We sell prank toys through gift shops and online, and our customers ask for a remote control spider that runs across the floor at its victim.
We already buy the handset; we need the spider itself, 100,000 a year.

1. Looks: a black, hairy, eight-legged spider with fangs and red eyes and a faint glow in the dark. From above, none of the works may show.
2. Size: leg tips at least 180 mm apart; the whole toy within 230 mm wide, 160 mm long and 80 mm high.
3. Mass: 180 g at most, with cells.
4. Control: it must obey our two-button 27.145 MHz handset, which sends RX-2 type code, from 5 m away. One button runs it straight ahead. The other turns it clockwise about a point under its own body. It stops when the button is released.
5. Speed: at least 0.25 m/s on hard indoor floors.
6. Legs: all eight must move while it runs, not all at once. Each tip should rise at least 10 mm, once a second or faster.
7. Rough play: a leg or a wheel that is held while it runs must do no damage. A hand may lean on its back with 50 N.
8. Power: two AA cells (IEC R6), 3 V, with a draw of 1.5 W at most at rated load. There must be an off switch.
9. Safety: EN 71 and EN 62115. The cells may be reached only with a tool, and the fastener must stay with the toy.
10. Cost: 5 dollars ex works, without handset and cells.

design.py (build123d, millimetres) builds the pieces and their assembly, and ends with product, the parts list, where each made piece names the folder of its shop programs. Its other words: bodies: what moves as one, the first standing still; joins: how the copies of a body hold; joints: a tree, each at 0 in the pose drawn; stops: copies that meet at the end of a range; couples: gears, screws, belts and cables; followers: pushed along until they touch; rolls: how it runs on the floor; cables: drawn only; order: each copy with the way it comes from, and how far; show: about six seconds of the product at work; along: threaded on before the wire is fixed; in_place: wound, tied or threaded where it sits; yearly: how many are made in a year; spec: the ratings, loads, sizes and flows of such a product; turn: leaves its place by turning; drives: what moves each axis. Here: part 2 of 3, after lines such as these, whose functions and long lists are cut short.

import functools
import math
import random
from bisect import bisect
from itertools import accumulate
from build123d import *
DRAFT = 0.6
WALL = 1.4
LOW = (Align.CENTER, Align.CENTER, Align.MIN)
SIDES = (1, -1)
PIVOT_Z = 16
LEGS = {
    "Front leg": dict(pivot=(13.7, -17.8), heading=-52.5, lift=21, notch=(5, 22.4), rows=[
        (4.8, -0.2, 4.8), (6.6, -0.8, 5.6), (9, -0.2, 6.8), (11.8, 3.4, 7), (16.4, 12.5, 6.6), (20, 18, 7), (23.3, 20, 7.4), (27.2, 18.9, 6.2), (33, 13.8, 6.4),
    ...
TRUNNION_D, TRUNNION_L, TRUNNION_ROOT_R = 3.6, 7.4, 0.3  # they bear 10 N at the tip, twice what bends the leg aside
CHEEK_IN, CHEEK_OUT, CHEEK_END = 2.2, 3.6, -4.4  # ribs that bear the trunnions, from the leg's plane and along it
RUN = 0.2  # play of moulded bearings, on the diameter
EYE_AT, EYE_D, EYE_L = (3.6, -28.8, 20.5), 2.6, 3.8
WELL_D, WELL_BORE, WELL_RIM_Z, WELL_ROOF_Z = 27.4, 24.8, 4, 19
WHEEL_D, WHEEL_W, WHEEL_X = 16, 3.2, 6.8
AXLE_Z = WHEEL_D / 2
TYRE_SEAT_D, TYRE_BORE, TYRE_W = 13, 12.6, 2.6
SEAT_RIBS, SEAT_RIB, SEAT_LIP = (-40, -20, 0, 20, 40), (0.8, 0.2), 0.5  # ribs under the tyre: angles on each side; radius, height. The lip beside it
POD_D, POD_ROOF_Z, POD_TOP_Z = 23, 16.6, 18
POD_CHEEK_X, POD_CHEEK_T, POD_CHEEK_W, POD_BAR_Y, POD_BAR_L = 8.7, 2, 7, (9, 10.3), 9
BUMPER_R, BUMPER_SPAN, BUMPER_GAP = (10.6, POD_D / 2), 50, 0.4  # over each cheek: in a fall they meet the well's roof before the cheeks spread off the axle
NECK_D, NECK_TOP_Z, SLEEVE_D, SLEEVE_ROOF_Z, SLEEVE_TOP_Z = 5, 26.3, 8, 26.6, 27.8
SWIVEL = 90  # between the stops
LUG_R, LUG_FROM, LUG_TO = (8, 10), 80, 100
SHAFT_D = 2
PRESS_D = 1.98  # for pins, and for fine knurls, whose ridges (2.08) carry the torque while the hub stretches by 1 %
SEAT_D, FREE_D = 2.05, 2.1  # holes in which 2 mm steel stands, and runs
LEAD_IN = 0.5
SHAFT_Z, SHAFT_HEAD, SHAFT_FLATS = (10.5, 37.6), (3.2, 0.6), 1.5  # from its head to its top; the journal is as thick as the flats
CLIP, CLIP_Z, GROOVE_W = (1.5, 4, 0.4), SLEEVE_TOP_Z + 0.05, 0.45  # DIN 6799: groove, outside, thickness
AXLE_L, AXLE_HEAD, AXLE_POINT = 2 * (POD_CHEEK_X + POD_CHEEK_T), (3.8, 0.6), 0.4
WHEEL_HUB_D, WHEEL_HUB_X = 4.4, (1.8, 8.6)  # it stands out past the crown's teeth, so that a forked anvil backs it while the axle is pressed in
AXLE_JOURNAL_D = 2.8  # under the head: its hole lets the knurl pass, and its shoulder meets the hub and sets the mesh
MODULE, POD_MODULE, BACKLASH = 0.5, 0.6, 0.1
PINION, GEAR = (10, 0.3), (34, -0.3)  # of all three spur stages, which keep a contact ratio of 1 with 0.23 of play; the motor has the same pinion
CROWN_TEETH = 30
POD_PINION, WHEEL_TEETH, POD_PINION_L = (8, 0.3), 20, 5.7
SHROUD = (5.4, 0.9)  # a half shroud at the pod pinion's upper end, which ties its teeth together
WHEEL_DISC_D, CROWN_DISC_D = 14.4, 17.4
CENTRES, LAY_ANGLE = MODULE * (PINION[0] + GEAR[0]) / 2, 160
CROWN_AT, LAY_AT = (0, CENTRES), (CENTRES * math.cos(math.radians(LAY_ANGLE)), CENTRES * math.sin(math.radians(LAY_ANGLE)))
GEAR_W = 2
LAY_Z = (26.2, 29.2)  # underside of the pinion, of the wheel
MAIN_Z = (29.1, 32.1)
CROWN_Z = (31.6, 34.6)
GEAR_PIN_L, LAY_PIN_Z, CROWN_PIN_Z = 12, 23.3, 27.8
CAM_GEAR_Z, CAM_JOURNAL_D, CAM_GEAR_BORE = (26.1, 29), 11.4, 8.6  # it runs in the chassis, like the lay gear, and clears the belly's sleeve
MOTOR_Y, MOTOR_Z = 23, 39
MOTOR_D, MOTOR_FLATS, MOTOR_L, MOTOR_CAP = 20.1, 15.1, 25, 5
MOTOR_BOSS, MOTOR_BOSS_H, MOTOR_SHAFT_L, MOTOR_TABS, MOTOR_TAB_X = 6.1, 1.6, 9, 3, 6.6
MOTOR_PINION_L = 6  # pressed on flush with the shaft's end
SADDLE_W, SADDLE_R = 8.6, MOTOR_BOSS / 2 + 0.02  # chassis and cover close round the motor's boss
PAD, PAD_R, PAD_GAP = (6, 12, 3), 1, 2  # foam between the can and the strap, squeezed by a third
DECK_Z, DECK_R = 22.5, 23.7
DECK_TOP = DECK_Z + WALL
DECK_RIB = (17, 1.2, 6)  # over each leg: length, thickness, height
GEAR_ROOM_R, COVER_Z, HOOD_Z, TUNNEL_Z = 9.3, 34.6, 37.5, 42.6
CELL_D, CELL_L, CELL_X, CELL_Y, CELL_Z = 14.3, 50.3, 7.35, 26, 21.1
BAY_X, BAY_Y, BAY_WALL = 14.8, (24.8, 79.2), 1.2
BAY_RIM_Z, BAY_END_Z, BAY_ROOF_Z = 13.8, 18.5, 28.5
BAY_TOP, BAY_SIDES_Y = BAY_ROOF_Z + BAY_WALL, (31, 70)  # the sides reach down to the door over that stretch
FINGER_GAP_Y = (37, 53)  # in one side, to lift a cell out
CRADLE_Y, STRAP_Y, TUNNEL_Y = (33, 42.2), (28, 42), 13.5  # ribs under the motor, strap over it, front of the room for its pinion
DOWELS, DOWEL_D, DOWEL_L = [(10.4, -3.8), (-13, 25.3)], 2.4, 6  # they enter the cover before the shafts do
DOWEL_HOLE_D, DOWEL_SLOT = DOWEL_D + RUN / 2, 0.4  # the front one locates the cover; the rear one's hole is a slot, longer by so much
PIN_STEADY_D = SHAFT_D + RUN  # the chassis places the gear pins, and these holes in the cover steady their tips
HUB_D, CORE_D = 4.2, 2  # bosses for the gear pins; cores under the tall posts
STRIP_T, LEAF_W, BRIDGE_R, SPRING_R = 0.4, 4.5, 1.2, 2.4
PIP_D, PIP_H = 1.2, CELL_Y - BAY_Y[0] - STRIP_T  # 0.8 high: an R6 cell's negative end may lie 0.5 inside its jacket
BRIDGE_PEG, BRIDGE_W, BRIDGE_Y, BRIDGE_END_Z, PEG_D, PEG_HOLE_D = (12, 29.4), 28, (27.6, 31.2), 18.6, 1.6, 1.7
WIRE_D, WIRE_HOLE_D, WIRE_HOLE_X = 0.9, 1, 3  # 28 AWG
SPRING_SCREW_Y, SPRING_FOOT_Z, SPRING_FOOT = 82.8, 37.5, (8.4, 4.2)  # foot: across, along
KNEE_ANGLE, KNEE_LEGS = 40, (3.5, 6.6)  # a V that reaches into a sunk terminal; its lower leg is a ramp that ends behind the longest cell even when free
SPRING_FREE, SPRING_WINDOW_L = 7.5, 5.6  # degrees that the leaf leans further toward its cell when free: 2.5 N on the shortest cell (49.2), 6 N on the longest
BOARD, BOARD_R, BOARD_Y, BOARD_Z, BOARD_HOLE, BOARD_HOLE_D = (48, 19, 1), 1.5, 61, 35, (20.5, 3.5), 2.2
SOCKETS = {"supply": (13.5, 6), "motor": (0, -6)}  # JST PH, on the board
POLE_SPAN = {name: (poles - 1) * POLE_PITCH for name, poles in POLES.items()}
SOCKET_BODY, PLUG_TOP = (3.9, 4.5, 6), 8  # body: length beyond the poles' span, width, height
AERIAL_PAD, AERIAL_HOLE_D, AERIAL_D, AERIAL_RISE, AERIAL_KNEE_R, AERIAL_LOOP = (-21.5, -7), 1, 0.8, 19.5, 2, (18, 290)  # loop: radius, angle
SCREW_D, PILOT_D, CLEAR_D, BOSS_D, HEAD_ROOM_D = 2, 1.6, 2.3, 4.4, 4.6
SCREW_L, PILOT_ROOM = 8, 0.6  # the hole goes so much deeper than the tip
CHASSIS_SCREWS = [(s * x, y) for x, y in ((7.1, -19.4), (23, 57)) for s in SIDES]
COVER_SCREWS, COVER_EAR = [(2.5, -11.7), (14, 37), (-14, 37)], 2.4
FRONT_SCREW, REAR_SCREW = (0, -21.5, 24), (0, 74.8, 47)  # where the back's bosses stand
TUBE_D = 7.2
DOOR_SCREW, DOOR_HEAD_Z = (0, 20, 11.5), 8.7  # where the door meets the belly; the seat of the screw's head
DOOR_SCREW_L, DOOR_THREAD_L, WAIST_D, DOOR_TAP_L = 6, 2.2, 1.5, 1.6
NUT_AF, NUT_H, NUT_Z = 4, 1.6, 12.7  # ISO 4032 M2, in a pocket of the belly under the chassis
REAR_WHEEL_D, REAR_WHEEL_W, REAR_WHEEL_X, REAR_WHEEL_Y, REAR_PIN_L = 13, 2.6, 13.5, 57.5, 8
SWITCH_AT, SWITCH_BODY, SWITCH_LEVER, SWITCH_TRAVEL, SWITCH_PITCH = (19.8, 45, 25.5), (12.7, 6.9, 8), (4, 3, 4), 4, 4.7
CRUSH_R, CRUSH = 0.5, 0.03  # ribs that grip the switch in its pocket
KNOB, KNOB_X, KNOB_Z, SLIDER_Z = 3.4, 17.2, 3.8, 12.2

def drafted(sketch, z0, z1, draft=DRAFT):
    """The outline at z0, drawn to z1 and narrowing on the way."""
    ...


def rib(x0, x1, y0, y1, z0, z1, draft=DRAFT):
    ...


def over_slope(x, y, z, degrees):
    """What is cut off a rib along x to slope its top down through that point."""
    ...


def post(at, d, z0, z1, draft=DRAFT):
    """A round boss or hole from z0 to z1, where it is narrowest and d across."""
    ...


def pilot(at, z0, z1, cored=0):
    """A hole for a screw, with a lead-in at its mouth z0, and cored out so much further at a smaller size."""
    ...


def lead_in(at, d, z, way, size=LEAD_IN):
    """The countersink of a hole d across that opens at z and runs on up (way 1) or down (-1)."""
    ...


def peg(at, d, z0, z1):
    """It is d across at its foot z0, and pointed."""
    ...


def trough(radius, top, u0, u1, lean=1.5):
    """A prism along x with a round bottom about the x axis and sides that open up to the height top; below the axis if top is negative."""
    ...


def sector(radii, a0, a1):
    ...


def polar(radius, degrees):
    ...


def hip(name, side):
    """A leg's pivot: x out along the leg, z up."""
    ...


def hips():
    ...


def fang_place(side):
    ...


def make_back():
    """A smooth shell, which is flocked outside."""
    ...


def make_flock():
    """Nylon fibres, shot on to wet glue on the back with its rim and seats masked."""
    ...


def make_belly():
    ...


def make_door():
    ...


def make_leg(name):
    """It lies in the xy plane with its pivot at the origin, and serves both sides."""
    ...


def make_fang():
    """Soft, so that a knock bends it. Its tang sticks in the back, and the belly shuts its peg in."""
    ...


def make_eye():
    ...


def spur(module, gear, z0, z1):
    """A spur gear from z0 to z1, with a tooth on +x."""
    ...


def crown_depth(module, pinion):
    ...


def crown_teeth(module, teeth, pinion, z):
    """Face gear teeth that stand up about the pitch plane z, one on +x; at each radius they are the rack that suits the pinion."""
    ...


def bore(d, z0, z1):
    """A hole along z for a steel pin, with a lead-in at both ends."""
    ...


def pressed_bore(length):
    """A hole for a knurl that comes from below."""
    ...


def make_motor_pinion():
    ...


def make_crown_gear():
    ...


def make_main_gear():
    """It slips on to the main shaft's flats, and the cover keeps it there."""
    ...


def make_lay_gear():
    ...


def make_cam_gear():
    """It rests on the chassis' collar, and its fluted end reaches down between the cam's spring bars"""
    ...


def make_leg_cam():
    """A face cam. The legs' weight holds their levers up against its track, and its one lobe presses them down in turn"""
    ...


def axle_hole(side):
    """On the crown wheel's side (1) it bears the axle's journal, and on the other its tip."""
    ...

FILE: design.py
def make_pod():
    with BuildPart() as pod:
        add(post((0, 0), POD_D, POD_ROOF_Z, POD_TOP_Z, 0))
        add(post((0, 0), NECK_D - RUN, POD_TOP_Z, NECK_TOP_Z, 0.5))
        chamfer(pod.edges().group_by(Axis.Z)[-1], 0.3)
        add(drafted(sector(LUG_R, LUG_FROM, LUG_TO), POD_TOP_Z, WELL_ROOF_Z + WALL - 0.2, 0))  # stop lug
        for side in SIDES:
            cheek = rib(side * (POD_CHEEK_X - 0.1), side * (POD_CHEEK_X + POD_CHEEK_T), -POD_CHEEK_W / 2, POD_CHEEK_W / 2, POD_ROOF_Z, AXLE_Z - 2.8)
            add(cheek.fillet(2.4, cheek.edges().filter_by(Axis.X).group_by(Axis.Z)[0]))
            add(Rot(Z=90 - 90 * side) * drafted(sector(BUMPER_R, -BUMPER_SPAN / 2, BUMPER_SPAN / 2), POD_TOP_Z, WELL_ROOF_Z - BUMPER_GAP, 0))  # bumper
            add(rib(-POD_BAR_L / 2, POD_BAR_L / 2, side * POD_BAR_Y[0], side * POD_BAR_Y[1], POD_ROOF_Z, AXLE_Z + 0.5))  # bars before and behind the wheels
        add(rib(WHEEL_W / 2 - WHEEL_X + 0.15, -3.8, -4.5, 4.5, POD_ROOF_Z, AXLE_Z + 4))  # keeps the idler off the pinion
        add([bore(FREE_D, POD_ROOF_Z, NECK_TOP_Z), post((0, 0), FREE_D - 0.02, NECK_TOP_Z, POD_ROOF_Z + 1), *[axle_hole(side) for side in SIDES]], mode=Mode.SUBTRACT)
    return pod.part


def make_pod_pinion():
    with BuildPart() as pinion:
        add([spur(POD_MODULE, POD_PINION, 0, POD_PINION_L), post((0, 0), SHROUD[0], POD_PINION_L - SHROUD[1], POD_PINION_L, 0)])
        add(pressed_bore(POD_PINION_L), mode=Mode.SUBTRACT)
    return pinion.part


def make_crown_wheel():
    """z runs inward from the wheel's outer face."""
    plane = WHEEL_X + WHEEL_W / 2 - POD_MODULE * POD_PINION[0] / 2
    face = plane - crown_depth(POD_MODULE, POD_PINION)
    seat, lip, hub = TYRE_SEAT_D / 2, WHEEL_W - TYRE_W, WHEEL_HUB_D / 2
    hub_in, hub_out = (WHEEL_X + WHEEL_W / 2 - x for x in WHEEL_HUB_X)
    with BuildPart() as wheel:
        with BuildSketch(Plane.XZ):
            Polygon((0, hub_out), (hub, hub_out), (hub + 0.05, WHEEL_W), (seat - 1.35, WHEEL_W), (seat - 1.3, 0), (seat + SEAT_LIP - 0.2, 0), (seat + SEAT_LIP, 0.2), (seat + SEAT_LIP, lip),
                    (seat, lip), (seat, WHEEL_W), (WHEEL_DISC_D / 2, WHEEL_W), (WHEEL_DISC_D / 2, face), (hub, face), (hub - 0.1, hub_in), (0, hub_in), align=None)
        revolve()
        with BuildSketch(Plane.XY.offset(lip)):
            with Locations(*[polar(side * (seat + SEAT_RIB[1] - SEAT_RIB[0]), angle) for angle in SEAT_RIBS for side in SIDES]):
                Circle(SEAT_RIB[0])
        extrude(amount=TYRE_W)
        add(crown_teeth(POD_MODULE, WHEEL_TEETH, POD_PINION, plane))
        add(bore(PRESS_D, hub_out, hub_in), mode=Mode.SUBTRACT)
    return wheel.part


def round_wheel(d, width, hole):
    with BuildPart() as wheel:
        Cylinder(d / 2, width)
        fillet(wheel.edges().filter_by(GeomType.CIRCLE), width * 0.35)
        add(bore(hole, -width / 2, width / 2), mode=Mode.SUBTRACT)
    return wheel.part


def make_tyre():
    return round_wheel(WHEEL_D, TYRE_W, TYRE_BORE)


def make_idler_wheel():
    return round_wheel(WHEEL_D, WHEEL_W, FREE_D)


def make_rear_wheel():
    return round_wheel(REAR_WHEEL_D, REAR_WHEEL_W, FREE_D)


def pin(length):
    with BuildPart() as rod:
        Cylinder(SHAFT_D / 2, length, align=LOW)
        chamfer(rod.edges().filter_by(GeomType.CIRCLE), 0.2)
    return rod.part


def main_shaft_profile():
    (foot, top), (head, rim), r, journal = SHAFT_Z, SHAFT_HEAD, SHAFT_D / 2, SHAFT_FLATS / 2
    step = MAIN_Z[1] + GEAR_W
    return [(0, foot - rim), (head / 2, foot - rim), (head / 2, foot), (r, foot), (r, step - 0.6), (journal, step), (journal, top - 0.2), (journal - 0.2, top), (0, top)]


def make_main_shaft():
    """Headed and knurled for the pod pinion, grooved for the clip that holds the pod in, and with two flats for the main gear"""
    with BuildPart() as shaft:
        with BuildSketch(Plane.XZ):
            Polygon(*main_shaft_profile(), align=None)
            with Locations((CLIP[0] / 2, CLIP_Z)):
                Rectangle(1, GROOVE_W, align=Align.MIN, mode=Mode.SUBTRACT)
        revolve()
        with Locations(*[(0, side * (SHAFT_FLATS / 2 + 0.5), MAIN_Z[0]) for side in SIDES]):
            Box(2 * SHAFT_D, 1, MAIN_Z[1] + GEAR_W - MAIN_Z[0], align=LOW, mode=Mode.SUBTRACT)
    return shaft.part


def make_rear_pin():
    """Knurled at the far end, which is pressed into the door."""
    return pin(REAR_PIN_L)


def make_axle():
    """Knurled under the crown wheel; z runs from the tip to the head."""
    with BuildPart() as axle:
        Cylinder(SHAFT_D / 2, AXLE_L, align=LOW)
        chamfer(axle.edges().group_by(Axis.Z)[0], AXLE_POINT)
        add([post((0, 0), AXLE_JOURNAL_D, AXLE_L / 2 + WHEEL_HUB_X[1], AXLE_L, 0), post((0, 0), AXLE_HEAD[0], AXLE_L, AXLE_L + AXLE_HEAD[1], 0)])
    return axle.part


def motor_outline(grow=0.0):
    with BuildSketch() as outline:
        Circle(MOTOR_D / 2 + grow)
        Rectangle(2 * MOTOR_D, MOTOR_FLATS + 2 * grow, mode=Mode.INTERSECT)
    return outline.sketch


def motor_place():
    return Pos(0, MOTOR_Y, MOTOR_Z) * Rot(X=90)


def boss_seat(way):
    """Half of the seat for the motor's boss, open upward (1) or downward (-1)."""
    return Pos(0, 0, MOTOR_Z) * Rot(Z=90) * trough(SADDLE_R, way * 6, MOTOR_Y - 3, MOTOR_Y + 1, 1)


def tall_posts():
    """Where the board's and the spring contacts' screws stand, and the height of their seats."""
    return [*[((side * BOARD_HOLE[0], BOARD_Y + BOARD_HOLE[1]), BOARD_Z) for side in SIDES], *[((side * CELL_X, SPRING_SCREW_Y), SPRING_FOOT_Z) for side in SIDES]]


def switch_pocket():
    """With a lead-in and six crush ribs, so that the switch stays in it while the chassis is lowered."""
    (x, y, z), (long, wide, _) = SWITCH_AT, SWITCH_BODY
    x0, x1, y0, y1 = x - wide / 2 - 0.15, x + wide / 2 + 0.15, y - long / 2 - 0.15, y + long / 2 + 0.15
    off = CRUSH_R - CRUSH
    ribs = [*[(x + a * (wide / 2 + off), y + b * long / 3) for a in SIDES for b in SIDES], *[(x, y + b * (long / 2 + off)) for b in SIDES]]
    with BuildPart() as pocket:
        add([rib(x0, x1, y0, y1, z - 7, z), rib(x0 + 0.05, x1 + 0.4, y0 - 0.4, y1 + 0.4, z - 6, z - 5, 30)])
        add([Pos(*at, z) * Rot(X=180) * (post((0, 0), 2 * CRUSH_R, 0, 3.5, 0) + Solid.make_cone(CRUSH_R, 0.2, 1.2, Plane.XY.offset(3.5))) for at in ribs], mode=Mode.SUBTRACT)
    return pocket.part


def chassis_hollows():
    """The cell bay, the rear screw's tube, the switch pocket, the collars and the posts' cores, all open downward. The front collars are the close ones."""
    slope = math.tan(math.radians(DRAFT)) * (BAY_ROOF_Z - 10)
    collars = [(at, BOSS_D + (RUN if at[1] > 0 else RUN / 2)) for at in CHASSIS_SCREWS]
    return [rib(-BAY_X - slope, BAY_X + slope, BAY_Y[0] - slope, BAY_Y[1] + slope, 10, BAY_ROOF_Z), post(REAR_SCREW, HEAD_ROOM_D, BAY_ROOF_Z - 1, REAR_SCREW[2] - WALL), switch_pocket(),
            *[post(at, d, DECK_Z - 2, DECK_Z) + lead_in(at, d, DECK_Z - 1.2, 1, 0.3) for at, d in collars],
            post(CROWN_AT, CORE_D, DECK_Z - 1, CROWN_PIN_Z - BAY_WALL),
            *[post(at, CORE_D, DECK_Z - 1, top - SCREW_L - BAY_WALL) for at, top in [*tall_posts(), (COVER_SCREWS[0], COVER_Z + COVER_EAR - PILOT_ROOM)]]]

def make_chassis():
    """Leg retainer, gearbox floor, motor cradle and cell bay in one"""
    bay_x, front, rear = BAY_X + BAY_WALL + 0.1, BAY_Y[0] - BAY_WALL - 0.1, BAY_Y[1] + BAY_WALL + 0.1
    (sx, sy, sz), (long, wide, _) = SWITCH_AT, SWITCH_BODY
    pocket = (BAY_X, sx + wide / 2 + WALL, sy - long / 2 - WALL, sy + long / 2 + WALL)
    gears, motor_end = ((0, 0), LAY_AT, CROWN_AT), MOTOR_Y + MOTOR_L
    with BuildPart() as chassis:
        # deck
        with BuildSketch(Plane.XY.offset(DECK_Z)):
            Circle(DECK_R)
            with Locations(*[Pos(at.position.X, at.position.Y) * Rot(Z=at.orientation.Z) * Pos(-1, 0) for at in hips()]):
                Rectangle(4.4, 2 * CHEEK_OUT + 0.3)
            with Locations((0, BAY_Y[0] - 5)):
                Rectangle(2 * BAY_X, 9)
            with Locations((0, BOARD_Y)):
                RectangleRounded(2 * CHASSIS_SCREWS[2][0] + 7.2, 15.4, 3)
            with Locations((0, SPRING_SCREW_Y - 1)):
                RectangleRounded(2 * CELL_X + 5.4, 7.4, 2)
            with Locations(*CHASSIS_SCREWS):
                Circle(3.55)
        extrude(amount=WALL)
        # fingers that hold the trunnions down, and collars that centre it on the belly's bosses
        add([at * rib(-1.1, 1.1, side * CHEEK_IN, side * CHEEK_OUT, DECK_Z - PIVOT_Z, TRUNNION_D / 2 + RUN) for at in hips() for side in SIDES])
        add([post(at, BOSS_D + RUN + 2.1, DECK_Z, DECK_Z - 1.2) for at in CHASSIS_SCREWS])
        # tube that keeps the door's nut in its pocket
        add(post(DOOR_SCREW, BOSS_D, DECK_Z, NUT_Z + NUT_H + 0.1) - post(DOOR_SCREW, CLEAR_D, NUT_Z, DECK_Z))
        # ribs that carry the fingers' load to the gearbox
        length, thick, high = DECK_RIB
        foot = DECK_TOP - PIVOT_Z
        brace = rib(-length, 0.6, -thick / 2, thick / 2, foot, foot + high) - over_slope(0.6, 0, foot + 0.8, 23)
        add([at * brace for at in hips()])
        # cell bay and switch pocket
        add([rib(-bay_x, bay_x, front, rear, DECK_Z, BAY_TOP), rib(-bay_x, bay_x, front, rear, DECK_Z, BAY_END_Z), rib(-bay_x, bay_x, *BAY_SIDES_Y, DECK_Z, BAY_RIM_Z)])
        add(rib(-bay_x - 1, -BAY_X + 1, *FINGER_GAP_Y, BAY_RIM_Z - 1, BAY_END_Z + 2), mode=Mode.SUBTRACT)
        add([rib(*pocket, DECK_Z, sz + BAY_WALL), rib(*pocket, DECK_Z, sz - 6)])
        # gearbox
        add([*[post(at, 2 * (GEAR_ROOM_R + BAY_WALL), DECK_TOP, COVER_Z) for at in gears],
             rib(-GEAR_ROOM_R - 1.5, GEAR_ROOM_R + 1.5, CROWN_AT[1], MOTOR_Y + 0.05, DECK_TOP, COVER_Z), post(COVER_SCREWS[0], BOSS_D, DECK_TOP, COVER_Z),
             rib(-GEAR_ROOM_R - 1.4, GEAR_ROOM_R + 1.4, MOTOR_Y - 1, front + 0.5, DECK_TOP, BAY_TOP)])
        add([post(at, DOWEL_D + 1, z, COVER_Z) + peg(at, DOWEL_D, COVER_Z, COVER_Z + DOWEL_L) for at, z in zip(DOWELS, (DECK_TOP, BAY_TOP))])
        add([*[post(at, 2 * GEAR_ROOM_R - 0.2, COVER_Z + 1, DECK_TOP) for at in gears],
             rib(-GEAR_ROOM_R - 0.1, GEAR_ROOM_R + 0.1, CROWN_AT[1], MOTOR_Y - WALL, COVER_Z + 1, DECK_TOP)], mode=Mode.SUBTRACT)
        # bosses for the pins, collar for the cam gear, and a steady under the crown where the pinion presses on it
        add([post(LAY_AT, HUB_D, DECK_TOP, LAY_Z[0] - 0.1), post(CROWN_AT, HUB_D, DECK_TOP, CROWN_Z[0] - 0.05), post((0, 0), CAM_JOURNAL_D + RUN + 2 * BAY_WALL, DECK_TOP, CAM_GEAR_Z[0] - 0.05),
             rib(-0.6, 0.6, CROWN_AT[1] + CROWN_DISC_D / 2 - 2, MOTOR_Y - 1, DECK_TOP, CROWN_Z[1] - 0.05)])
        add(post((0, 0), 2 * GEAR_ROOM_R - 0.35, COVER_Z, CAM_GEAR_Z[0] - 0.05), mode=Mode.SUBTRACT)
        # saddle for the motor's boss, cradle and end stop
        add(rib(-SADDLE_W / 2, SADDLE_W / 2, MOTOR_Y - WALL + 0.05, MOTOR_Y - 0.1, COVER_Z, MOTOR_Z - 0.2) - boss_seat(1))
        add([*[rib(-MOTOR_D / 2 - 0.55, MOTOR_D / 2 + 0.55, y - BAY_WALL / 2, y + BAY_WALL / 2, BAY_TOP, COVER_Z) for y in CRADLE_Y],
             rib(-4, 4, motor_end + 0.25, motor_end + 1.5, BAY_TOP, COVER_Z)])
        add(motor_place() * drafted(motor_outline(0.02), -2, -MOTOR_L + 1, 0), mode=Mode.SUBTRACT)
        # posts and pegs
        add([*[post(at, BOSS_D, BAY_TOP - 1, COVER_Z) for at in COVER_SCREWS[1:]], *[post(at, BOSS_D, DECK_TOP, top) for at, top in tall_posts()],
             *[peg((side * BRIDGE_PEG[0], BRIDGE_PEG[1]), PEG_D, BAY_TOP, BAY_TOP + 2) for side in SIDES], post(REAR_SCREW, TUBE_D, BAY_TOP, REAR_SCREW[2] + 1)])
        add(chassis_hollows(), mode=Mode.SUBTRACT)
        # holes for the cam's gear, the pins and the screws
        add([post((0, 0), CAM_JOURNAL_D + RUN, CAM_GEAR_Z[0], DECK_Z), lead_in((0, 0), CAM_JOURNAL_D + RUN, CAM_GEAR_Z[0] - 0.05, -1, 0.35),
             post(FRONT_SCREW, TUBE_D + 0.6, DECK_Z - 2, DECK_TOP + 1, 0),
             *[post(at, PRESS_D, z, top, 0) + lead_in(at, PRESS_D, top, -1, 0.3) for at, z, top in ((LAY_AT, LAY_PIN_Z, LAY_Z[0] - 0.1), (CROWN_AT, CROWN_PIN_Z, CROWN_Z[0] - 0.05))],
             *[post(at, CLEAR_D, DECK_Z - 1, DECK_TOP + 1, 0) for at in CHASSIS_SCREWS],
             post(REAR_SCREW, CLEAR_D, 40, 50, 0), post(REAR_SCREW, BOSS_D + RUN, REAR_SCREW[2] + 2, REAR_SCREW[2]),
             *[pilot(at, COVER_Z, COVER_Z + COVER_EAR - SCREW_L - PILOT_ROOM) for at in COVER_SCREWS],
             *[pilot(at, top, top - SCREW_L - 0.2) for at, top in tall_posts()]], mode=Mode.SUBTRACT)
        # windows for the switch's terminals and the contacts' leaves
        add([rib(sx - 1.2, sx + 1.2, sy - SWITCH_PITCH - 1.2, sy + SWITCH_PITCH + 1.2, sz - 1, sz + 2, 0),
             *[rib(side * CELL_X - LEAF_W / 2 - 0.3, side * CELL_X + LEAF_W / 2 + 0.3, y0, y1, BAY_ROOF_Z - 1, BAY_TOP + 1, 0)
               for side in SIDES for y0, y1 in ((BAY_Y[0], BRIDGE_Y[0] - 0.2), (BAY_Y[1] - SPRING_WINDOW_L, BAY_Y[1]))]], mode=Mode.SUBTRACT)
    return chassis.part


def over_motor(grow, y0, y1):
    """The upper outline of the motor and its pad, grown, with sides that run down past the cover."""
    arched = Pos(0, 0, MOTOR_Z) * Rot(Z=90) * trough(MOTOR_D / 2 + grow, -6, y0, y1, 1)
    return arched - rib(-20, 20, 0, 60, MOTOR_Z + MOTOR_FLATS / 2 + PAD_GAP - RUN + grow, 60, 0)


def cover_hollows():
    """Room for the crown gear, the motor's pinion, the saddle, the motor's boss and its can, all open downward."""
    half, end = SADDLE_W / 2 + RUN, MOTOR_Y - WALL
    return [post(CROWN_AT, CROWN_DISC_D + 0.8, COVER_Z - 1, HOOD_Z), rib(-GEAR_ROOM_R, GEAR_ROOM_R, CROWN_AT[1], end, COVER_Z - 1, HOOD_Z),
            rib(-half, half, TUNNEL_Y, end - 0.1, COVER_Z - 1, TUNNEL_Z), rib(0.1 - half, half - 0.1, end - 1, MOTOR_Y + 1, COVER_Z - 1, MOTOR_Z - 0.1, 0),
            boss_seat(-1), over_motor(RUN, MOTOR_Y - 0.05, MOTOR_Y + MOTOR_L)]


def cover_seats():
    """Holes for the front dowel, the main shaft, the gear pins and the pegs of the bridge contact: place, diameter, mouth, end."""
    return [(DOWELS[0], DOWEL_HOLE_D, COVER_Z, COVER_Z + WALL), ((0, 0), SHAFT_FLATS + FREE_D - SHAFT_D, MAIN_Z[1] + GEAR_W + 0.3, SHAFT_Z[1] + 0.6),
            (LAY_AT, PIN_STEADY_D, LAY_Z[1] + GEAR_W + 0.2, LAY_PIN_Z + GEAR_PIN_L + 0.2), (CROWN_AT, PIN_STEADY_D, HOOD_Z - 0.2, CROWN_PIN_Z + GEAR_PIN_L + 0.2),
            *[((side * BRIDGE_PEG[0], BRIDGE_PEG[1]), PEG_D + RUN, BAY_TOP + STRIP_T, BAY_TOP + 3) for side in SIDES]]


def dowel_slot():
    """It points at the front dowel, so that the rear one only keeps the cover from turning, and has a lead-in below."""
    mouth = Plane((*DOWELS[1], COVER_Z), x_dir=Vector(DOWELS[0]) - Vector(DOWELS[1]), z_dir=(0, 0, 1))
    with BuildPart() as slot:
        with BuildSketch(mouth):
            SlotCenterToCenter(DOWEL_SLOT, DOWEL_HOLE_D)
        extrude(amount=WALL)
        with BuildSketch(mouth):
            SlotCenterToCenter(DOWEL_SLOT, DOWEL_HOLE_D + 2 * LEAD_IN)
        extrude(amount=LEAD_IN + 0.1, taper=45)
    return slot.part


def cover_holes():
    return [dowel_slot(), *[post(at, d, mouth, end, 0) + lead_in(at, d, mouth, 1) for at, d, mouth, end in cover_seats()]]


def make_gearbox_cover():
    """It bears the upper ends of the shafts, shuts the motor's boss in, presses its can into the cradle through the pad, and holds the bridge contact down"""
    top, tunnel = COVER_Z + WALL, SADDLE_W / 2 + RUN + WALL
    shafts = cover_seats()[1:]
    with BuildPart() as cover:
        with BuildSketch(Plane.XY.offset(COVER_Z)):
            with Locations((0, 0), LAY_AT, CROWN_AT):
                Circle(GEAR_ROOM_R + BAY_WALL)
            with Locations((0, 15)):
                Rectangle(2 * GEAR_ROOM_R + 3, 28.4)
            with Locations((0, 30.5)):
                RectangleRounded(28.4, 23.4, 2)
            with Locations(*COVER_SCREWS, *DOWELS):
                Circle(2.9)
        extrude(amount=WALL)
        add([post(CROWN_AT, 2 * (GEAR_ROOM_R + BAY_WALL) - 0.2, top, HOOD_Z + WALL), rib(-GEAR_ROOM_R - WALL, GEAR_ROOM_R + WALL, CROWN_AT[1], MOTOR_Y - 0.1, top, HOOD_Z + WALL),
             rib(-tunnel, tunnel, TUNNEL_Y - WALL, MOTOR_Y - 0.15, top, TUNNEL_Z + WALL), over_motor(WALL, 20, 50) & rib(-13, 13, *STRAP_Y, top, 52),
             *[post(at, HUB_D + 0.6, top, end + 1) for at, _, _, end in shafts if end + 1 > top], *[post(at, 5.4, top, COVER_Z + COVER_EAR) for at in COVER_SCREWS]])
        add(cover_hollows(), mode=Mode.SUBTRACT)
        add([post(at, HUB_D - 0.4, HOOD_Z if at == CROWN_AT else COVER_Z, mouth) for at, _, mouth, _ in shafts])
        add([*cover_holes(), *[post(at, CLEAR_D, 30, 40, 0) for at in COVER_SCREWS]], mode=Mode.SUBTRACT)
    return cover.part


def make_motor_pad():
    """Self-adhesive foam"""
    with BuildPart() as pad:
        with BuildSketch():
            RectangleRounded(*PAD[:2], PAD_R)
        extrude(amount=PAD[2])
    return pad.part


def leaf(underside, radii):
    """A bent strip LEAF_W wide, from the corners (y, z) of the side that its foot lies on, and that side's radii."""
    with BuildPart() as strip:
        with BuildSketch(Plane.YZ):
            with BuildLine():
                FilletPolyline(*underside, radius=radii)
                offset(amount=STRIP_T, side=Side.RIGHT)
            make_face()
        extrude(amount=LEAF_W / 2, both=True)
    return strip.part


def bridge_corners():
    y = BAY_Y[0] + STRIP_T
    return [(BRIDGE_Y[1], BAY_TOP), (y, BAY_TOP), (y, BRIDGE_END_Z)]


def make_bridge_contact():
    """It joins the front ends of the two cells in series, and meets each with a pip"""
    with BuildPart() as bridge:
        with BuildSketch(Plane.XY.offset(BAY_TOP)):
            with Locations((0, sum(BRIDGE_Y) / 2)):
                Rectangle(BRIDGE_W, BRIDGE_Y[1] - BRIDGE_Y[0])
            with Locations(*[(side * BRIDGE_PEG[0], BRIDGE_PEG[1]) for side in SIDES]):
                Circle(PEG_HOLE_D / 2, mode=Mode.SUBTRACT)
        extrude(amount=STRIP_T)
        add([Pos(side * CELL_X, 0, 0) * leaf(bridge_corners(), BRIDGE_R) for side in SIDES])
        for y, mode in ((BAY_Y[0] + STRIP_T, Mode.ADD), (BAY_Y[0], Mode.SUBTRACT)):  # embossed pips
            with Locations(*[Plane((side * CELL_X, y, CELL_Z), z_dir=(0, 1, 0)) for side in SIDES]):
                Cone(PIP_D / 2 + PIP_H, PIP_D / 2, PIP_H, align=LOW, mode=mode)
    return bridge.part


def spring_corners():
    """Foot, root, the V's upper corner, its knee and the tip."""
    knee = CELL_Y + CELL_L - 0.05 + STRIP_T + SPRING_R * (1 - 1 / math.cos(math.radians(KNEE_ANGLE)))
    (up, upper), (down, lower) = (polar(length, KNEE_ANGLE) for length in KNEE_LEGS)
    return [(SPRING_SCREW_Y - 2, SPRING_FOOT_Z), (knee + upper, SPRING_FOOT_Z), (knee + upper, CELL_Z + up), (knee, CELL_Z), (knee + lower, CELL_Z - down)]


def make_spring_contact():
    """A leaf that presses a cell forward, with a foot for its screw and holes for the wire"""
    with BuildPart() as contact:
        with BuildSketch(Plane.XY.offset(SPRING_FOOT_Z)):
            with Locations((0, SPRING_SCREW_Y)):
                Rectangle(*SPRING_FOOT)
                Circle(CLEAR_D / 2, mode=Mode.SUBTRACT)
                with GridLocations(2 * WIRE_HOLE_X, 0, 2, 1):
                    Circle(WIRE_HOLE_D / 2, mode=Mode.SUBTRACT)
        extrude(amount=STRIP_T)
        add(leaf(spring_corners(), [SPRING_R, SPRING_R + STRIP_T, SPRING_R]))
    return contact.part


def make_slider():
    """The red knob, with a cap that is pushed on to the switch's lever and kept there by the belly's rail; drawn at y = 0."""
    x, (along, across, _), top = SWITCH_AT[0], SWITCH_LEVER, SWITCH_AT[2] - SWITCH_BODY[2] - 0.3
    with BuildPart() as slider:
        add(rib(x - across / 2 - 1.1, x + across / 2 + 1.1, -along / 2 - 1.1, along / 2 + 1.1, SLIDER_Z, top))
        add(rib(KNOB_X - KNOB / 2, x, -KNOB / 2, KNOB / 2, SLIDER_Z, SLIDER_Z + 1.3))
        add(rib(KNOB_X - KNOB / 2, KNOB_X + KNOB / 2, -KNOB / 2, KNOB / 2, SLIDER_Z, KNOB_Z))
        chamfer(slider.edges().group_by(Axis.Z)[0], 0.3)
        add(rib(x - across / 2 + 0.03, x + across / 2 - 0.03, -along / 2 + 0.03, along / 2 - 0.03, top + 0.3 - SWITCH_LEVER[2], top, 0), mode=Mode.SUBTRACT)
    return slider.part


def make_receiver_board():
    """Receiver, decoder and motor bridge."""
    with BuildPart() as board:
        with BuildSketch():
            RectangleRounded(*BOARD[:2], BOARD_R)
            with Locations(*[(side * BOARD_HOLE[0], BOARD_HOLE[1]) for side in SIDES]):
                Circle(BOARD_HOLE_D / 2, mode=Mode.SUBTRACT)
            with Locations(AERIAL_PAD):
                Circle(AERIAL_HOLE_D / 2, mode=Mode.SUBTRACT)
        extrude(amount=BOARD[2])
    return board.part


def make_aerial():
    """A wire that rises from the board and loops round inside the abdomen"""
    (radius, angle), ahead = AERIAL_LOOP, 2 * AERIAL_KNEE_R
    with BuildPart() as aerial:
        with BuildLine() as path:
            FilletPolyline((0, 0, 0), (0, 0, AERIAL_RISE), (0, -ahead, AERIAL_RISE), radius=AERIAL_KNEE_R)
            ThreePointArc(*[Vector(radius, -ahead, AERIAL_RISE) + polar(radius, 180 + angle * k / 2) for k in range(3)])
        with BuildSketch():
            Circle(AERIAL_D / 2)
        sweep(path=path.wire())
    return aerial.part


def make_motor():
    top = Align.CENTER, Align.CENTER, Align.MAX
    with BuildPart() as motor:
        extrude(motor_outline(), MOTOR_CAP - MOTOR_L)
        fillet(motor.faces().sort_by(Axis.Z)[-1].edges(), 0.9)
        add(drafted(motor_outline(-0.5), MOTOR_CAP - MOTOR_L, -MOTOR_L, 0))  # end cap
        Cylinder(MOTOR_BOSS / 2, MOTOR_BOSS_H, align=LOW)
        Cylinder(SHAFT_D / 2 + 0.02, 2 * MOTOR_BOSS_H + 2, mode=Mode.SUBTRACT)
        with Locations((0, 0, -MOTOR_L)):
            Cylinder(MOTOR_BOSS / 2, MOTOR_TABS / 2, align=top)  # rear bearing
            with GridLocations(2 * MOTOR_TAB_X, 0, 2, 1):
                Box(0.4, 2, MOTOR_TABS, align=top)  # terminals
    return motor.part


def make_motor_shaft():
    with BuildPart() as shaft:
        with Locations((0, 0, -MOTOR_BOSS_H - 0.9)):
            Cylinder(SHAFT_D / 2, MOTOR_SHAFT_L + MOTOR_BOSS_H + 0.9, align=LOW)
        chamfer(shaft.edges().group_by(Axis.Z)[-1], 0.2)
    return shaft.part


def make_motor_capacitor():
    """A ceramic disc whose two leads lie on the motor's terminals; they are drawn as one strip"""
    with BuildPart() as capacitor:
        with BuildSketch():
            with BuildLine():
                Polyline((0.2 - MOTOR_TAB_X, 0), (-3, 0), (0, 5), (3, 0), (MOTOR_TAB_X - 0.2, 0))
                offset(amount=0.5, side=Side.LEFT)
            make_face()
        extrude(amount=0.25, both=True)
        with Locations((0, 5.4)):
            Cylinder(2.2, 1.4)
    return capacitor.part


def make_switch_body():
    long, wide, high = SWITCH_BODY
    with BuildPart() as switch:
        Box(long, wide, high, align=LOW)
        with Locations((0, 0, high)):
            Box(SWITCH_LEVER[0] + SWITCH_TRAVEL + 0.2, SWITCH_LEVER[1] + 0.2, 2, mode=Mode.SUBTRACT)
        with Locations(*[(k * SWITCH_PITCH, 0, -1.2) for k in (-1, 0, 1)]):
            Box(1.2, 0.4, 4)
    return switch.part


def make_switch_lever():
    with BuildPart() as lever:
        with Locations((-SWITCH_TRAVEL / 2, 0, SWITCH_BODY[2] - 0.95)):
            Box(*SWITCH_LEVER[:2], SWITCH_LEVER[2] + 0.95, align=LOW)
    return lever.part


def ph_socket(span):
    """JST PH, without its pins"""
    with BuildPart() as socket:
        Box(span + SOCKET_BODY[0], *SOCKET_BODY[1:], align=LOW)
        with Locations((0, 0, 1.6)):
            Box(span + 2.8, 3.4, 5, align=LOW, mode=Mode.SUBTRACT)
            with Locations((0, -2, 0)):
                Box(1.2, 1, 5, align=LOW, mode=Mode.SUBTRACT)  # key slot
    return socket.part


def ph_plug(span):
    """JST PH, without its contacts and the bumps that hold it in"""
    with BuildPart() as plug:
        with Locations((0, 0, 1.6)):
            Box(span + 2.84, 3.4, PLUG_TOP - 1.6, align=LOW)
            with Locations((0, -1.7, 0)):
                Box(1, 1, PLUG_TOP - 1.6, align=LOW)  # key
        with Locations((0, 0, PLUG_TOP - 0.4)):
            Box(span + 3.8, 4.5, 0.8)
    return plug.part


def make_socket():
    return ph_socket(POLE_SPAN["motor"])


def make_plug():
    return ph_plug(POLE_SPAN["motor"])


def make_supply_socket():
    return ph_socket(POLE_SPAN["supply"])


def make_supply_plug():
    return ph_plug(POLE_SPAN["supply"])


def make_cell():
    with BuildPart() as cell:
        Cylinder(CELL_D / 2, CELL_L - 1.2, align=LOW)
        chamfer(cell.edges().filter_by(GeomType.CIRCLE), 0.4)
        Cylinder(2.55, CELL_L, align=LOW)
    return cell.part


def make_thrust_washer():
    with BuildPart() as washer:
        Cylinder(5, 1, align=LOW)
        Hole(2.65)
    return washer.part


def make_shaft_clip():
    groove, outside, thick = CLIP
    with BuildPart() as clip:
        Cylinder(outside / 2, thick, align=LOW)
        Hole(groove / 2)
        with Locations((outside / 2, 0)):
            Box(outside, 1.28, 2 * thick, mode=Mode.SUBTRACT)
    return clip.part


def make_door_nut():
    with BuildPart() as nut:
        with BuildSketch():
            RegularPolygon(NUT_AF / 2, 6, major_radius=False)
        extrude(amount=NUT_H)
        with BuildSketch(Plane.XZ):
            Polygon((SCREW_D / 2, 0), (NUT_AF / 2, 0), (NUT_AF / 2 + 0.4, 0.3), (NUT_AF / 2 + 0.4, NUT_H - 0.3), (NUT_AF / 2, NUT_H), (SCREW_D / 2, NUT_H), align=None)
        revolve(mode=Mode.INTERSECT)
    return nut.part


def pan_screw(length, point, head):
    """point: radius at the tip, and its length; head: corners r, z from its rim to its crown."""
    with BuildPart() as screw:
        with BuildSketch(Plane.XZ):
            Polygon((0, -length), (point[0], -length), (SCREW_D / 2, point[1] - length), (SCREW_D / 2, 0), (head[0][0], 0), *head, (0, head[-1][1]), align=None)
        revolve()
        with Locations((0, 0, head[-1][1])):
            Box(2, 0.45, 1.6, mode=Mode.SUBTRACT)
            Box(0.45, 2, 1.6, mode=Mode.SUBTRACT)
    return screw.part


def make_screw():
    return pan_screw(SCREW_L, (0.2, 1.6), [(1.9, 0.95), (1.3, 1.65)])


def make_door_screw():
    with BuildPart() as screw:
        add(pan_screw(DOOR_SCREW_L, (0.75, 0.25), [(2, 0.7), (1.2, 1.6)]))
        with BuildSketch(Plane.XZ):
            with Locations((WAIST_D / 2, DOOR_THREAD_L - DOOR_SCREW_L)):
                Rectangle(1, DOOR_SCREW_L - DOOR_THREAD_L, align=Align.MIN)
        revolve(mode=Mode.SUBTRACT)
    return screw.part


def meshed(turned, teeth, mate_teeth, toward):
    """How far the mate is turned to mesh with a gear turned so far, lying in that direction from it."""
    return toward + 180 + 180 / mate_teeth - (turned - toward) * teeth / mate_teeth


LAY_TURN = meshed(0, GEAR[0], PINION[0], LAY_ANGLE)
MAIN_TURN = meshed(LAY_TURN, GEAR[0], PINION[0], LAY_ANGLE - 180)
CROWN_TURN = meshed(MAIN_TURN, GEAR[0], PINION[0], 90)
MOTOR_TURN = 180 / PINION[0] - 90 - (CROWN_TURN - 90) * CROWN_TEETH / PINION[0]

if __name__ == "__main__":
    legs = {name: make_leg(name) for name in LEGS}
    fang, eye, cell = make_fang(), make_eye(), make_cell()
    rear_wheel, rear_pin, gear_pin, spring_contact = make_rear_wheel(), make_rear_pin(), pin(GEAR_PIN_L), make_spring_contact()
    screw = make_screw()
    upright, inward, upward = Rot(X=90), Rot(Y=-90), Rot(X=180)
    switch_place = Pos(*SWITCH_AT) * Rot(Z=90) * Rot(X=180)
    on_board = {name: Pos(x, BOARD_Y + y, BOARD_Z + BOARD[2]) for name, (x, y) in SOCKETS.items()}
    assembly = Compound(children=[
        make_belly(),  # Belly-1
        make_back(),  # Back-1
        make_flock(),  # Flock-1
        make_door(),  # Door-1
        *[hip("Front leg", side) * upright * legs["Front leg"] for side in SIDES],  # Front leg
        *[hip("Second leg", side) * upright * legs["Second leg"] for side in SIDES],  # Second leg
        *[hip("Third leg", side) * upright * legs["Third leg"] for side in SIDES],  # Third leg
        *[hip("Hind leg", side) * upright * legs["Hind leg"] for side in SIDES],  # Hind leg
        *[fang_place(side) * upright * fang for side in SIDES],  # Fang
        *[Pos(side * EYE_AT[0], *EYE_AT[1:]) * upright * eye for side in SIDES],  # Eye
        make_chassis(),  # Chassis-1
        make_gearbox_cover(),  # Gearbox cover-1
        make_pod(),  # Pod-1
        Pos(0, 0, POD_TOP_Z) * make_thrust_washer(),  # Thrust washer-1
        Rot(Z=MAIN_TURN) * make_main_shaft(),  # Main shaft-1
        Pos(0, 0, CLIP_Z) * make_shaft_clip(),  # Shaft clip-1
        Pos(0, 0, SHAFT_Z[0]) * Rot(Z=180 / POD_PINION[0]) * make_pod_pinion(),  # Pod pinion-1
        Pos(WHEEL_X + WHEEL_W / 2, 0, AXLE_Z) * inward * make_crown_wheel(),  # Crown wheel-1
        Pos(WHEEL_X - (WHEEL_W - TYRE_W) / 2, 0, AXLE_Z) * inward * make_tyre(),  # Tyre-1
        Pos(-WHEEL_X, 0, AXLE_Z) * inward * make_idler_wheel(),  # Idler wheel-1
        Pos(-AXLE_L / 2, 0, AXLE_Z) * Rot(Y=90) * make_axle(),  # Axle-1
        make_leg_cam(),  # Leg cam-1
        make_cam_gear(),  # Cam gear-1
        Pos(*LAY_AT) * Rot(Z=LAY_TURN) * make_lay_gear(),  # Lay gear-1
        Rot(Z=MAIN_TURN) * make_main_gear(),  # Main gear-1
        Pos(*CROWN_AT) * Rot(Z=CROWN_TURN) * make_crown_gear(),  # Crown gear-1
        *[Pos(*at, z) * gear_pin for at, z in ((LAY_AT, LAY_PIN_Z), (CROWN_AT, CROWN_PIN_Z))],  # Gear pin
        motor_place() * make_motor(),  # Motor-1
        motor_place() * make_motor_shaft(),  # Motor shaft-1
        Pos(0, MOTOR_Y - MOTOR_SHAFT_L + MOTOR_PINION_L, MOTOR_Z) * upright * Rot(Z=MOTOR_TURN) * make_motor_pinion(),  # Motor pinion-1
        motor_place() * Pos(0, 0, 0.7 - MOTOR_L - MOTOR_TABS) * make_motor_capacitor(),  # Motor capacitor-1
        Pos(0, sum(STRAP_Y) / 2, MOTOR_Z + MOTOR_FLATS / 2) * make_motor_pad(),  # Motor pad-1
        *[Pos(side * REAR_WHEEL_X, REAR_WHEEL_Y, REAR_WHEEL_D / 2) * inward * rear_wheel for side in SIDES],  # Rear wheel
        *[Pos(side * (REAR_WHEEL_X - REAR_PIN_L / 2), REAR_WHEEL_Y, REAR_WHEEL_D / 2) * Rot(Y=90 * side) * rear_pin for side in SIDES],  # Rear pin
        make_bridge_contact(),  # Bridge contact-1
        *[Pos(side * CELL_X, 0, 0) * spring_contact for side in SIDES],  # Spring contact
        *[Pos(side * CELL_X, CELL_Y + CELL_L * (side < 0), CELL_Z) * Rot(X=-90 * side) * cell for side in SIDES],  # Cell
        switch_place * make_switch_body(),  # Switch body-1
        switch_place * make_switch_lever(),  # Switch lever-1
        Pos(0, SWITCH_AT[1] - SWITCH_TRAVEL / 2, 0) * make_slider(),  # Slider-1
        Pos(0, BOARD_Y, BOARD_Z) * make_receiver_board(),  # Receiver board-1
        Pos(AERIAL_PAD[0], BOARD_Y + AERIAL_PAD[1], BOARD_Z - 0.5) * make_aerial(),  # Aerial-1
        on_board["motor"] * make_socket(),  # Socket-1
        on_board["motor"] * make_plug(),  # Plug-1
        on_board["supply"] * make_supply_socket(),  # Supply socket-1
        on_board["supply"] * make_supply_plug(),  # Supply plug-1
        *[Pos(*at, DECK_TOP) * screw for at in CHASSIS_SCREWS],  # Screw
        *[Pos(*at, COVER_Z + COVER_EAR) * screw for at in COVER_SCREWS],  # Screw
        *[Pos(side * CELL_X, SPRING_SCREW_Y, SPRING_FOOT_Z + STRIP_T) * screw for side in SIDES],  # Screw
        *[Pos(side * BOARD_HOLE[0], BOARD_Y + BOARD_HOLE[1], BOARD_Z + BOARD[2]) * screw for side in SIDES],  # Screw
        *[Pos(x, y, z - WALL) * upward * screw for x, y, z in (FRONT_SCREW, REAR_SCREW)],  # Screw
        Pos(*DOOR_SCREW[:2], NUT_Z) * make_door_nut(),  # Door nut-1
        Pos(*DOOR_SCREW[:2], DOOR_HEAD_Z) * upward * make_door_screw(),  # Door screw-1
    ])

YEARLY = 100000
BLACK, WHITE = "#2b2d2c plastic", "white plastic"
FLOCK = "nylon flock fibre 1.5 mm with glow pigment, and flock adhesive"  # both sold by weight
MOTOR = "small brushed DC motor 130, 3 V, 12000 rpm, knurled shaft"  # the stock motor, ordered with the knurl that a plastic pinion needs
SWITCH = "slide switch SPDT, 12.7 x 6.9, 4 mm travel, lever 4"
STAGE = GEAR[0] / PINION[0]
SHAFT_RATIO = CROWN_TEETH / PINION[0] * STAGE  # 10.2 to 1, motor to main shaft; two more stages make 118 to 1 at the cam
WHEEL_RATIO = SHAFT_RATIO * WHEEL_TEETH / POD_PINION[0]  # 25.5 to 1: 0.32 m/s at 9600 rpm
STRIDE = 360 * STAGE ** 2 * POD_PINION[0] / WHEEL_TEETH  # degrees of the axle for one turn of the cam
MOTOR_RPM, MOTOR_NM, STALL_NM, EFFICIENCY = 9600, 0.0007, 0.0035, 0.65
UP, DOWN, AHEAD, ASTERN = [0, 0, 1], [0, 0, -1], [0, -1, 0], [0, 1, 0]
HIPS = [(f"{hand} {name.lower()}", f"{name}-{k}", name, side) for name in LEGS for k, hand, side in ((1, "left", 1), (2, "right", -1))]
PLUGS = {name: (x, BOARD_Y + y, BOARD_Z + BOARD[2] + PLUG_TOP) for name, (x, y) in SOCKETS.items()}


def made(name, material, finish, **more):
    return {name: {"folder": name.lower().replace(" ", "_"), "material": material, "finish": finish, **more}}


def hinge(name, on, at, axis, **more):
    return {"name": name, "type": "hinge", "on": on, "moves": name, "at": list(at), "axis": list(axis), **more}

def put(copies, way, travel):
    return {"put": copies.split(", "), "from": way, "travel": travel}


def screws(*numbers):
    return ", ".join(f"Screw-{k}" for k in numbers)


def wire(colour, *points):
    return {"d": WIRE_D, "finish": f"{colour} plastic", "through": [["frame", list(at), list(way)] for at, way in points]}


def at_plug(name, side):
    x, y, z = PLUGS[name]
    return (x + side * POLE_SPAN[name] / 2, y, z), DOWN


def at_contact(side):
    return (side * (CELL_X + WIRE_HOLE_X), SPRING_SCREW_Y, SPRING_FOOT_Z + STRIP_T), UP


def at_switch(k, way):
    return (SWITCH_AT[0], SWITCH_AT[1] + k * SWITCH_PITCH, SWITCH_AT[2] + 3.2), way


product = {
    "name": "Remote control spider",
    "yearly": YEARLY,
    "pieces": {
        **made("Back", "ABS", BLACK), **made("Belly", "ABS", BLACK), **made("Door", "ABS", BLACK),
        **{key: piece for name in LEGS for key, piece in made(name, "PP", "#343736 plastic").items()},
        **made("Fang", "TPU", "#343736 plastic"), **made("Eye", "ABS", "#8e1f24 plastic"), **made("Slider", "ABS", "#e8321e plastic"),
        **made("Chassis", "ABS", BLACK), **made("Gearbox cover", "acetal (POM)", BLACK), **made("Pod", "acetal (POM)", BLACK),
        **made("Motor pinion", "PA6", WHITE), **made("Crown gear", "acetal (POM)", WHITE), **made("Main gear", "PA6", WHITE),
        **made("Lay gear", "acetal (POM)", WHITE), **made("Cam gear", "PA6", WHITE), **made("Leg cam", "acetal (POM)", WHITE), **made("Pod pinion", "acetal (POM)", WHITE),
        **made("Crown wheel", "PA6", BLACK), **made("Tyre", "rubber NR", "black rubber"), **made("Idler wheel", "PA6", BLACK), **made("Rear wheel", "acetal (POM)", BLACK),
        **made("Main shaft", "cold-heading steel C10C", "nickel"), **made("Axle", "cold-heading steel C10C", "nickel"),
        **made("Rear pin", "cold-heading steel C10C", "nickel"), **made("Aerial", "brass C260", "brass"),
        **made("Bridge contact", "brass C260", "nickel"), **made("Spring contact", "stainless spring steel 301", "nickel", flexible=True),
        **made("Receiver board", "FR4", "#1f6b3a plastic"), **made("Motor pad", "foam", "black foam"),
        "Flock": {"bought": FLOCK, "material": "felt", "finish": "#262922 matt paint", "grams": 2.4},
        "Motor": {"bought": MOTOR, "material": "steel", "finish": "zinc steel", "grams": 16.6},
        "Motor shaft": {"bought": MOTOR, "material": "steel", "finish": "steel", "grams": 0.27},
        "Motor capacitor": {"bought": "ceramic disc capacitor 100 nF 50 V", "material": "ceramic", "finish": "#c8742c paint", "grams": 0.1},
        "Switch body": {"bought": SWITCH, "material": "zinc steel", "finish": "zinc steel", "grams": 1.54},
        "Switch lever": {"bought": SWITCH, "material": "pom", "finish": "black plastic", "grams": 0.3},
        "Socket": {"bought": "JST PH board socket B2B-PH-K, 2 poles, 2 A", "material": "PA6", "finish": WHITE, "grams": 0.15},
        "Plug": {"bought": "JST PH plug PHR-2 with crimp contacts, 2 A", "material": "PA6", "finish": WHITE, "grams": 0.15},
        "Supply socket": {"bought": "JST PH board socket B3B-PH-K, 3 poles, 2 A", "material": "PA6", "finish": WHITE, "grams": 0.2},
        "Supply plug": {"bought": "JST PH plug PHR-3 with crimp contacts, 2 A", "material": "PA6", "finish": WHITE, "grams": 0.2},
        "Cell": {"bought": "CELL AA", "material": "steel", "grams": 23},
        "Thrust washer": {"bought": "NYLON M5"},
        "Gear pin": {"bought": f"ISO2338 2x{GEAR_PIN_L}"},
        "Shaft clip": {"bought": f"DIN6799 {CLIP[0]}"},
        "Screw": {"bought": f"TAPPING 2x{SCREW_L}"},
        "Door screw": {"bought": f"captive pan head screw M2 x {DOOR_SCREW_L} with waisted shank, cross recess", "material": "steel", "finish": "zinc steel", "grams": 0.23,
                       "threads": [{"male": True, "d": SCREW_D, "pitch": 0.4, "from": [0, 0, DOOR_THREAD_L - DOOR_SCREW_L], "to": [0, 0, -DOOR_SCREW_L]}]},
        "Door nut": {"bought": "ISO4032 M2"},
    },
    "bodies": {
        "frame": ["Belly-1"],
        "swivel": ["Pod-1"],
        "axle": ["Axle-1", "Crown wheel-1", "Tyre-1"],
        "idler": ["Idler wheel-1"],
        "main shaft": ["Main shaft-1", "Main gear-1", "Pod pinion-1", "Shaft clip-1"],
        "crown gear": ["Crown gear-1"],
        "motor": ["Motor shaft-1", "Motor pinion-1"],
        "lay gear": ["Lay gear-1"],
        "cam": ["Cam gear-1", "Leg cam-1"],
        "left wheel": ["Rear wheel-1"],
        "right wheel": ["Rear wheel-2"],
        "switch": ["Switch lever-1", "Slider-1"],
        **{joint: [copy] for joint, copy, _, _ in HIPS},
    },
    "joins": [
        *[[f"{name}-{k}", "Back-1", how] for name, how in (("Fang", "press"), ("Eye", "glue")) for k in (1, 2)],
        ["Flock-1", "Back-1", "glue"], ["Motor pad-1", "Motor-1", "glue"], ["Switch body-1", "Chassis-1", "press"],
        ["Crown wheel-1", "Axle-1", "press"], ["Tyre-1", "Crown wheel-1", "press"], ["Pod pinion-1", "Main shaft-1", "press"], ["Shaft clip-1", "Main shaft-1", "snap"],
        ["Motor pinion-1", "Motor shaft-1", "press"], ["Slider-1", "Switch lever-1", "press"], ["Motor capacitor-1", "Motor-1", "solder"],
        ["Aerial-1", "Receiver board-1", "solder"],
        ["Socket-1", "Receiver board-1", "solder"], ["Plug-1", "Socket-1", "press"],
        ["Supply socket-1", "Receiver board-1", "solder"], ["Supply plug-1", "Supply socket-1", "press"],
        *[join for k in (1, 2) for join in ([f"Rear pin-{k}", "Door-1", "press"], [f"Gear pin-{k}", "Chassis-1", "press"])],
    ],
    "joints": [
        # The drive's own reaction swings the pod to one stop or the other as the motor reverses, and holds it there
        hinge("swivel", "frame", (0, 0, POD_TOP_Z), UP, range=[0, SWIVEL], holds_by="load"),
        hinge("axle", "swivel", (0, 0, AXLE_Z), (1, 0, 0)),
        hinge("idler", "swivel", (-WHEEL_X, 0, AXLE_Z), (1, 0, 0)),
        hinge("main shaft", "frame", (0, 0, MAIN_Z[0]), UP),
        hinge("crown gear", "frame", (*CROWN_AT, CROWN_Z[1]), UP),
        hinge("motor", "frame", (0, MOTOR_Y, MOTOR_Z), ASTERN),
        hinge("lay gear", "frame", (*LAY_AT, LAY_Z[1]), UP),
        hinge("cam", "frame", (0, 0, DECK_TOP), UP),
        *[hinge(name, "frame", (side * REAR_WHEEL_X, REAR_WHEEL_Y, REAR_WHEEL_D / 2), (1, 0, 0)) for name, side in (("left wheel", 1), ("right wheel", -1))],
        *[hinge(joint, "frame", hip(name, side).position, polar(1, hip(name, side).orientation.Z - 90) + (0,), range=[0, LEGS[name]["lift"]]) for joint, _, name, side in HIPS],
        {"name": "switch", "type": "slide", "on": "frame", "moves": "switch", "at": [*SWITCH_AT[:2], SWITCH_AT[2] - 4], "axis": ASTERN, "range": [0, SWITCH_TRAVEL]},  # 0 is on
    ],
    "stops": [
        *[{"joint": "swivel", "at": at, "between": ["Pod-1", "Belly-1"]} for at in (0, SWIVEL)],
        *[{"joint": joint, "at": at, "between": [copy, "Belly-1"]} for joint, copy, name, _ in HIPS for at in (0, LEGS[name]["lift"])],
    ],
    "couples": [
        # The main shaft also turns with the swivel, one to one, as in a differential; only the axle's share is listed
        {"follows": "main shaft", "drive": "axle", "ratio": -WHEEL_TEETH / POD_PINION[0], "between": ["Pod pinion-1", "Crown wheel-1"]},
        {"follows": "crown gear", "drive": "main shaft", "ratio": -STAGE, "between": ["Crown gear-1", "Main gear-1"]},
        {"follows": "motor", "drive": "crown gear", "ratio": CROWN_TEETH / PINION[0], "between": ["Motor pinion-1", "Crown gear-1"]},
        {"follows": "lay gear", "drive": "main shaft", "ratio": -1 / STAGE, "between": ["Lay gear-1", "Main gear-1"]},
        {"follows": "cam", "drive": "lay gear", "ratio": -1 / STAGE, "between": ["Cam gear-1", "Lay gear-1"]},
    ],
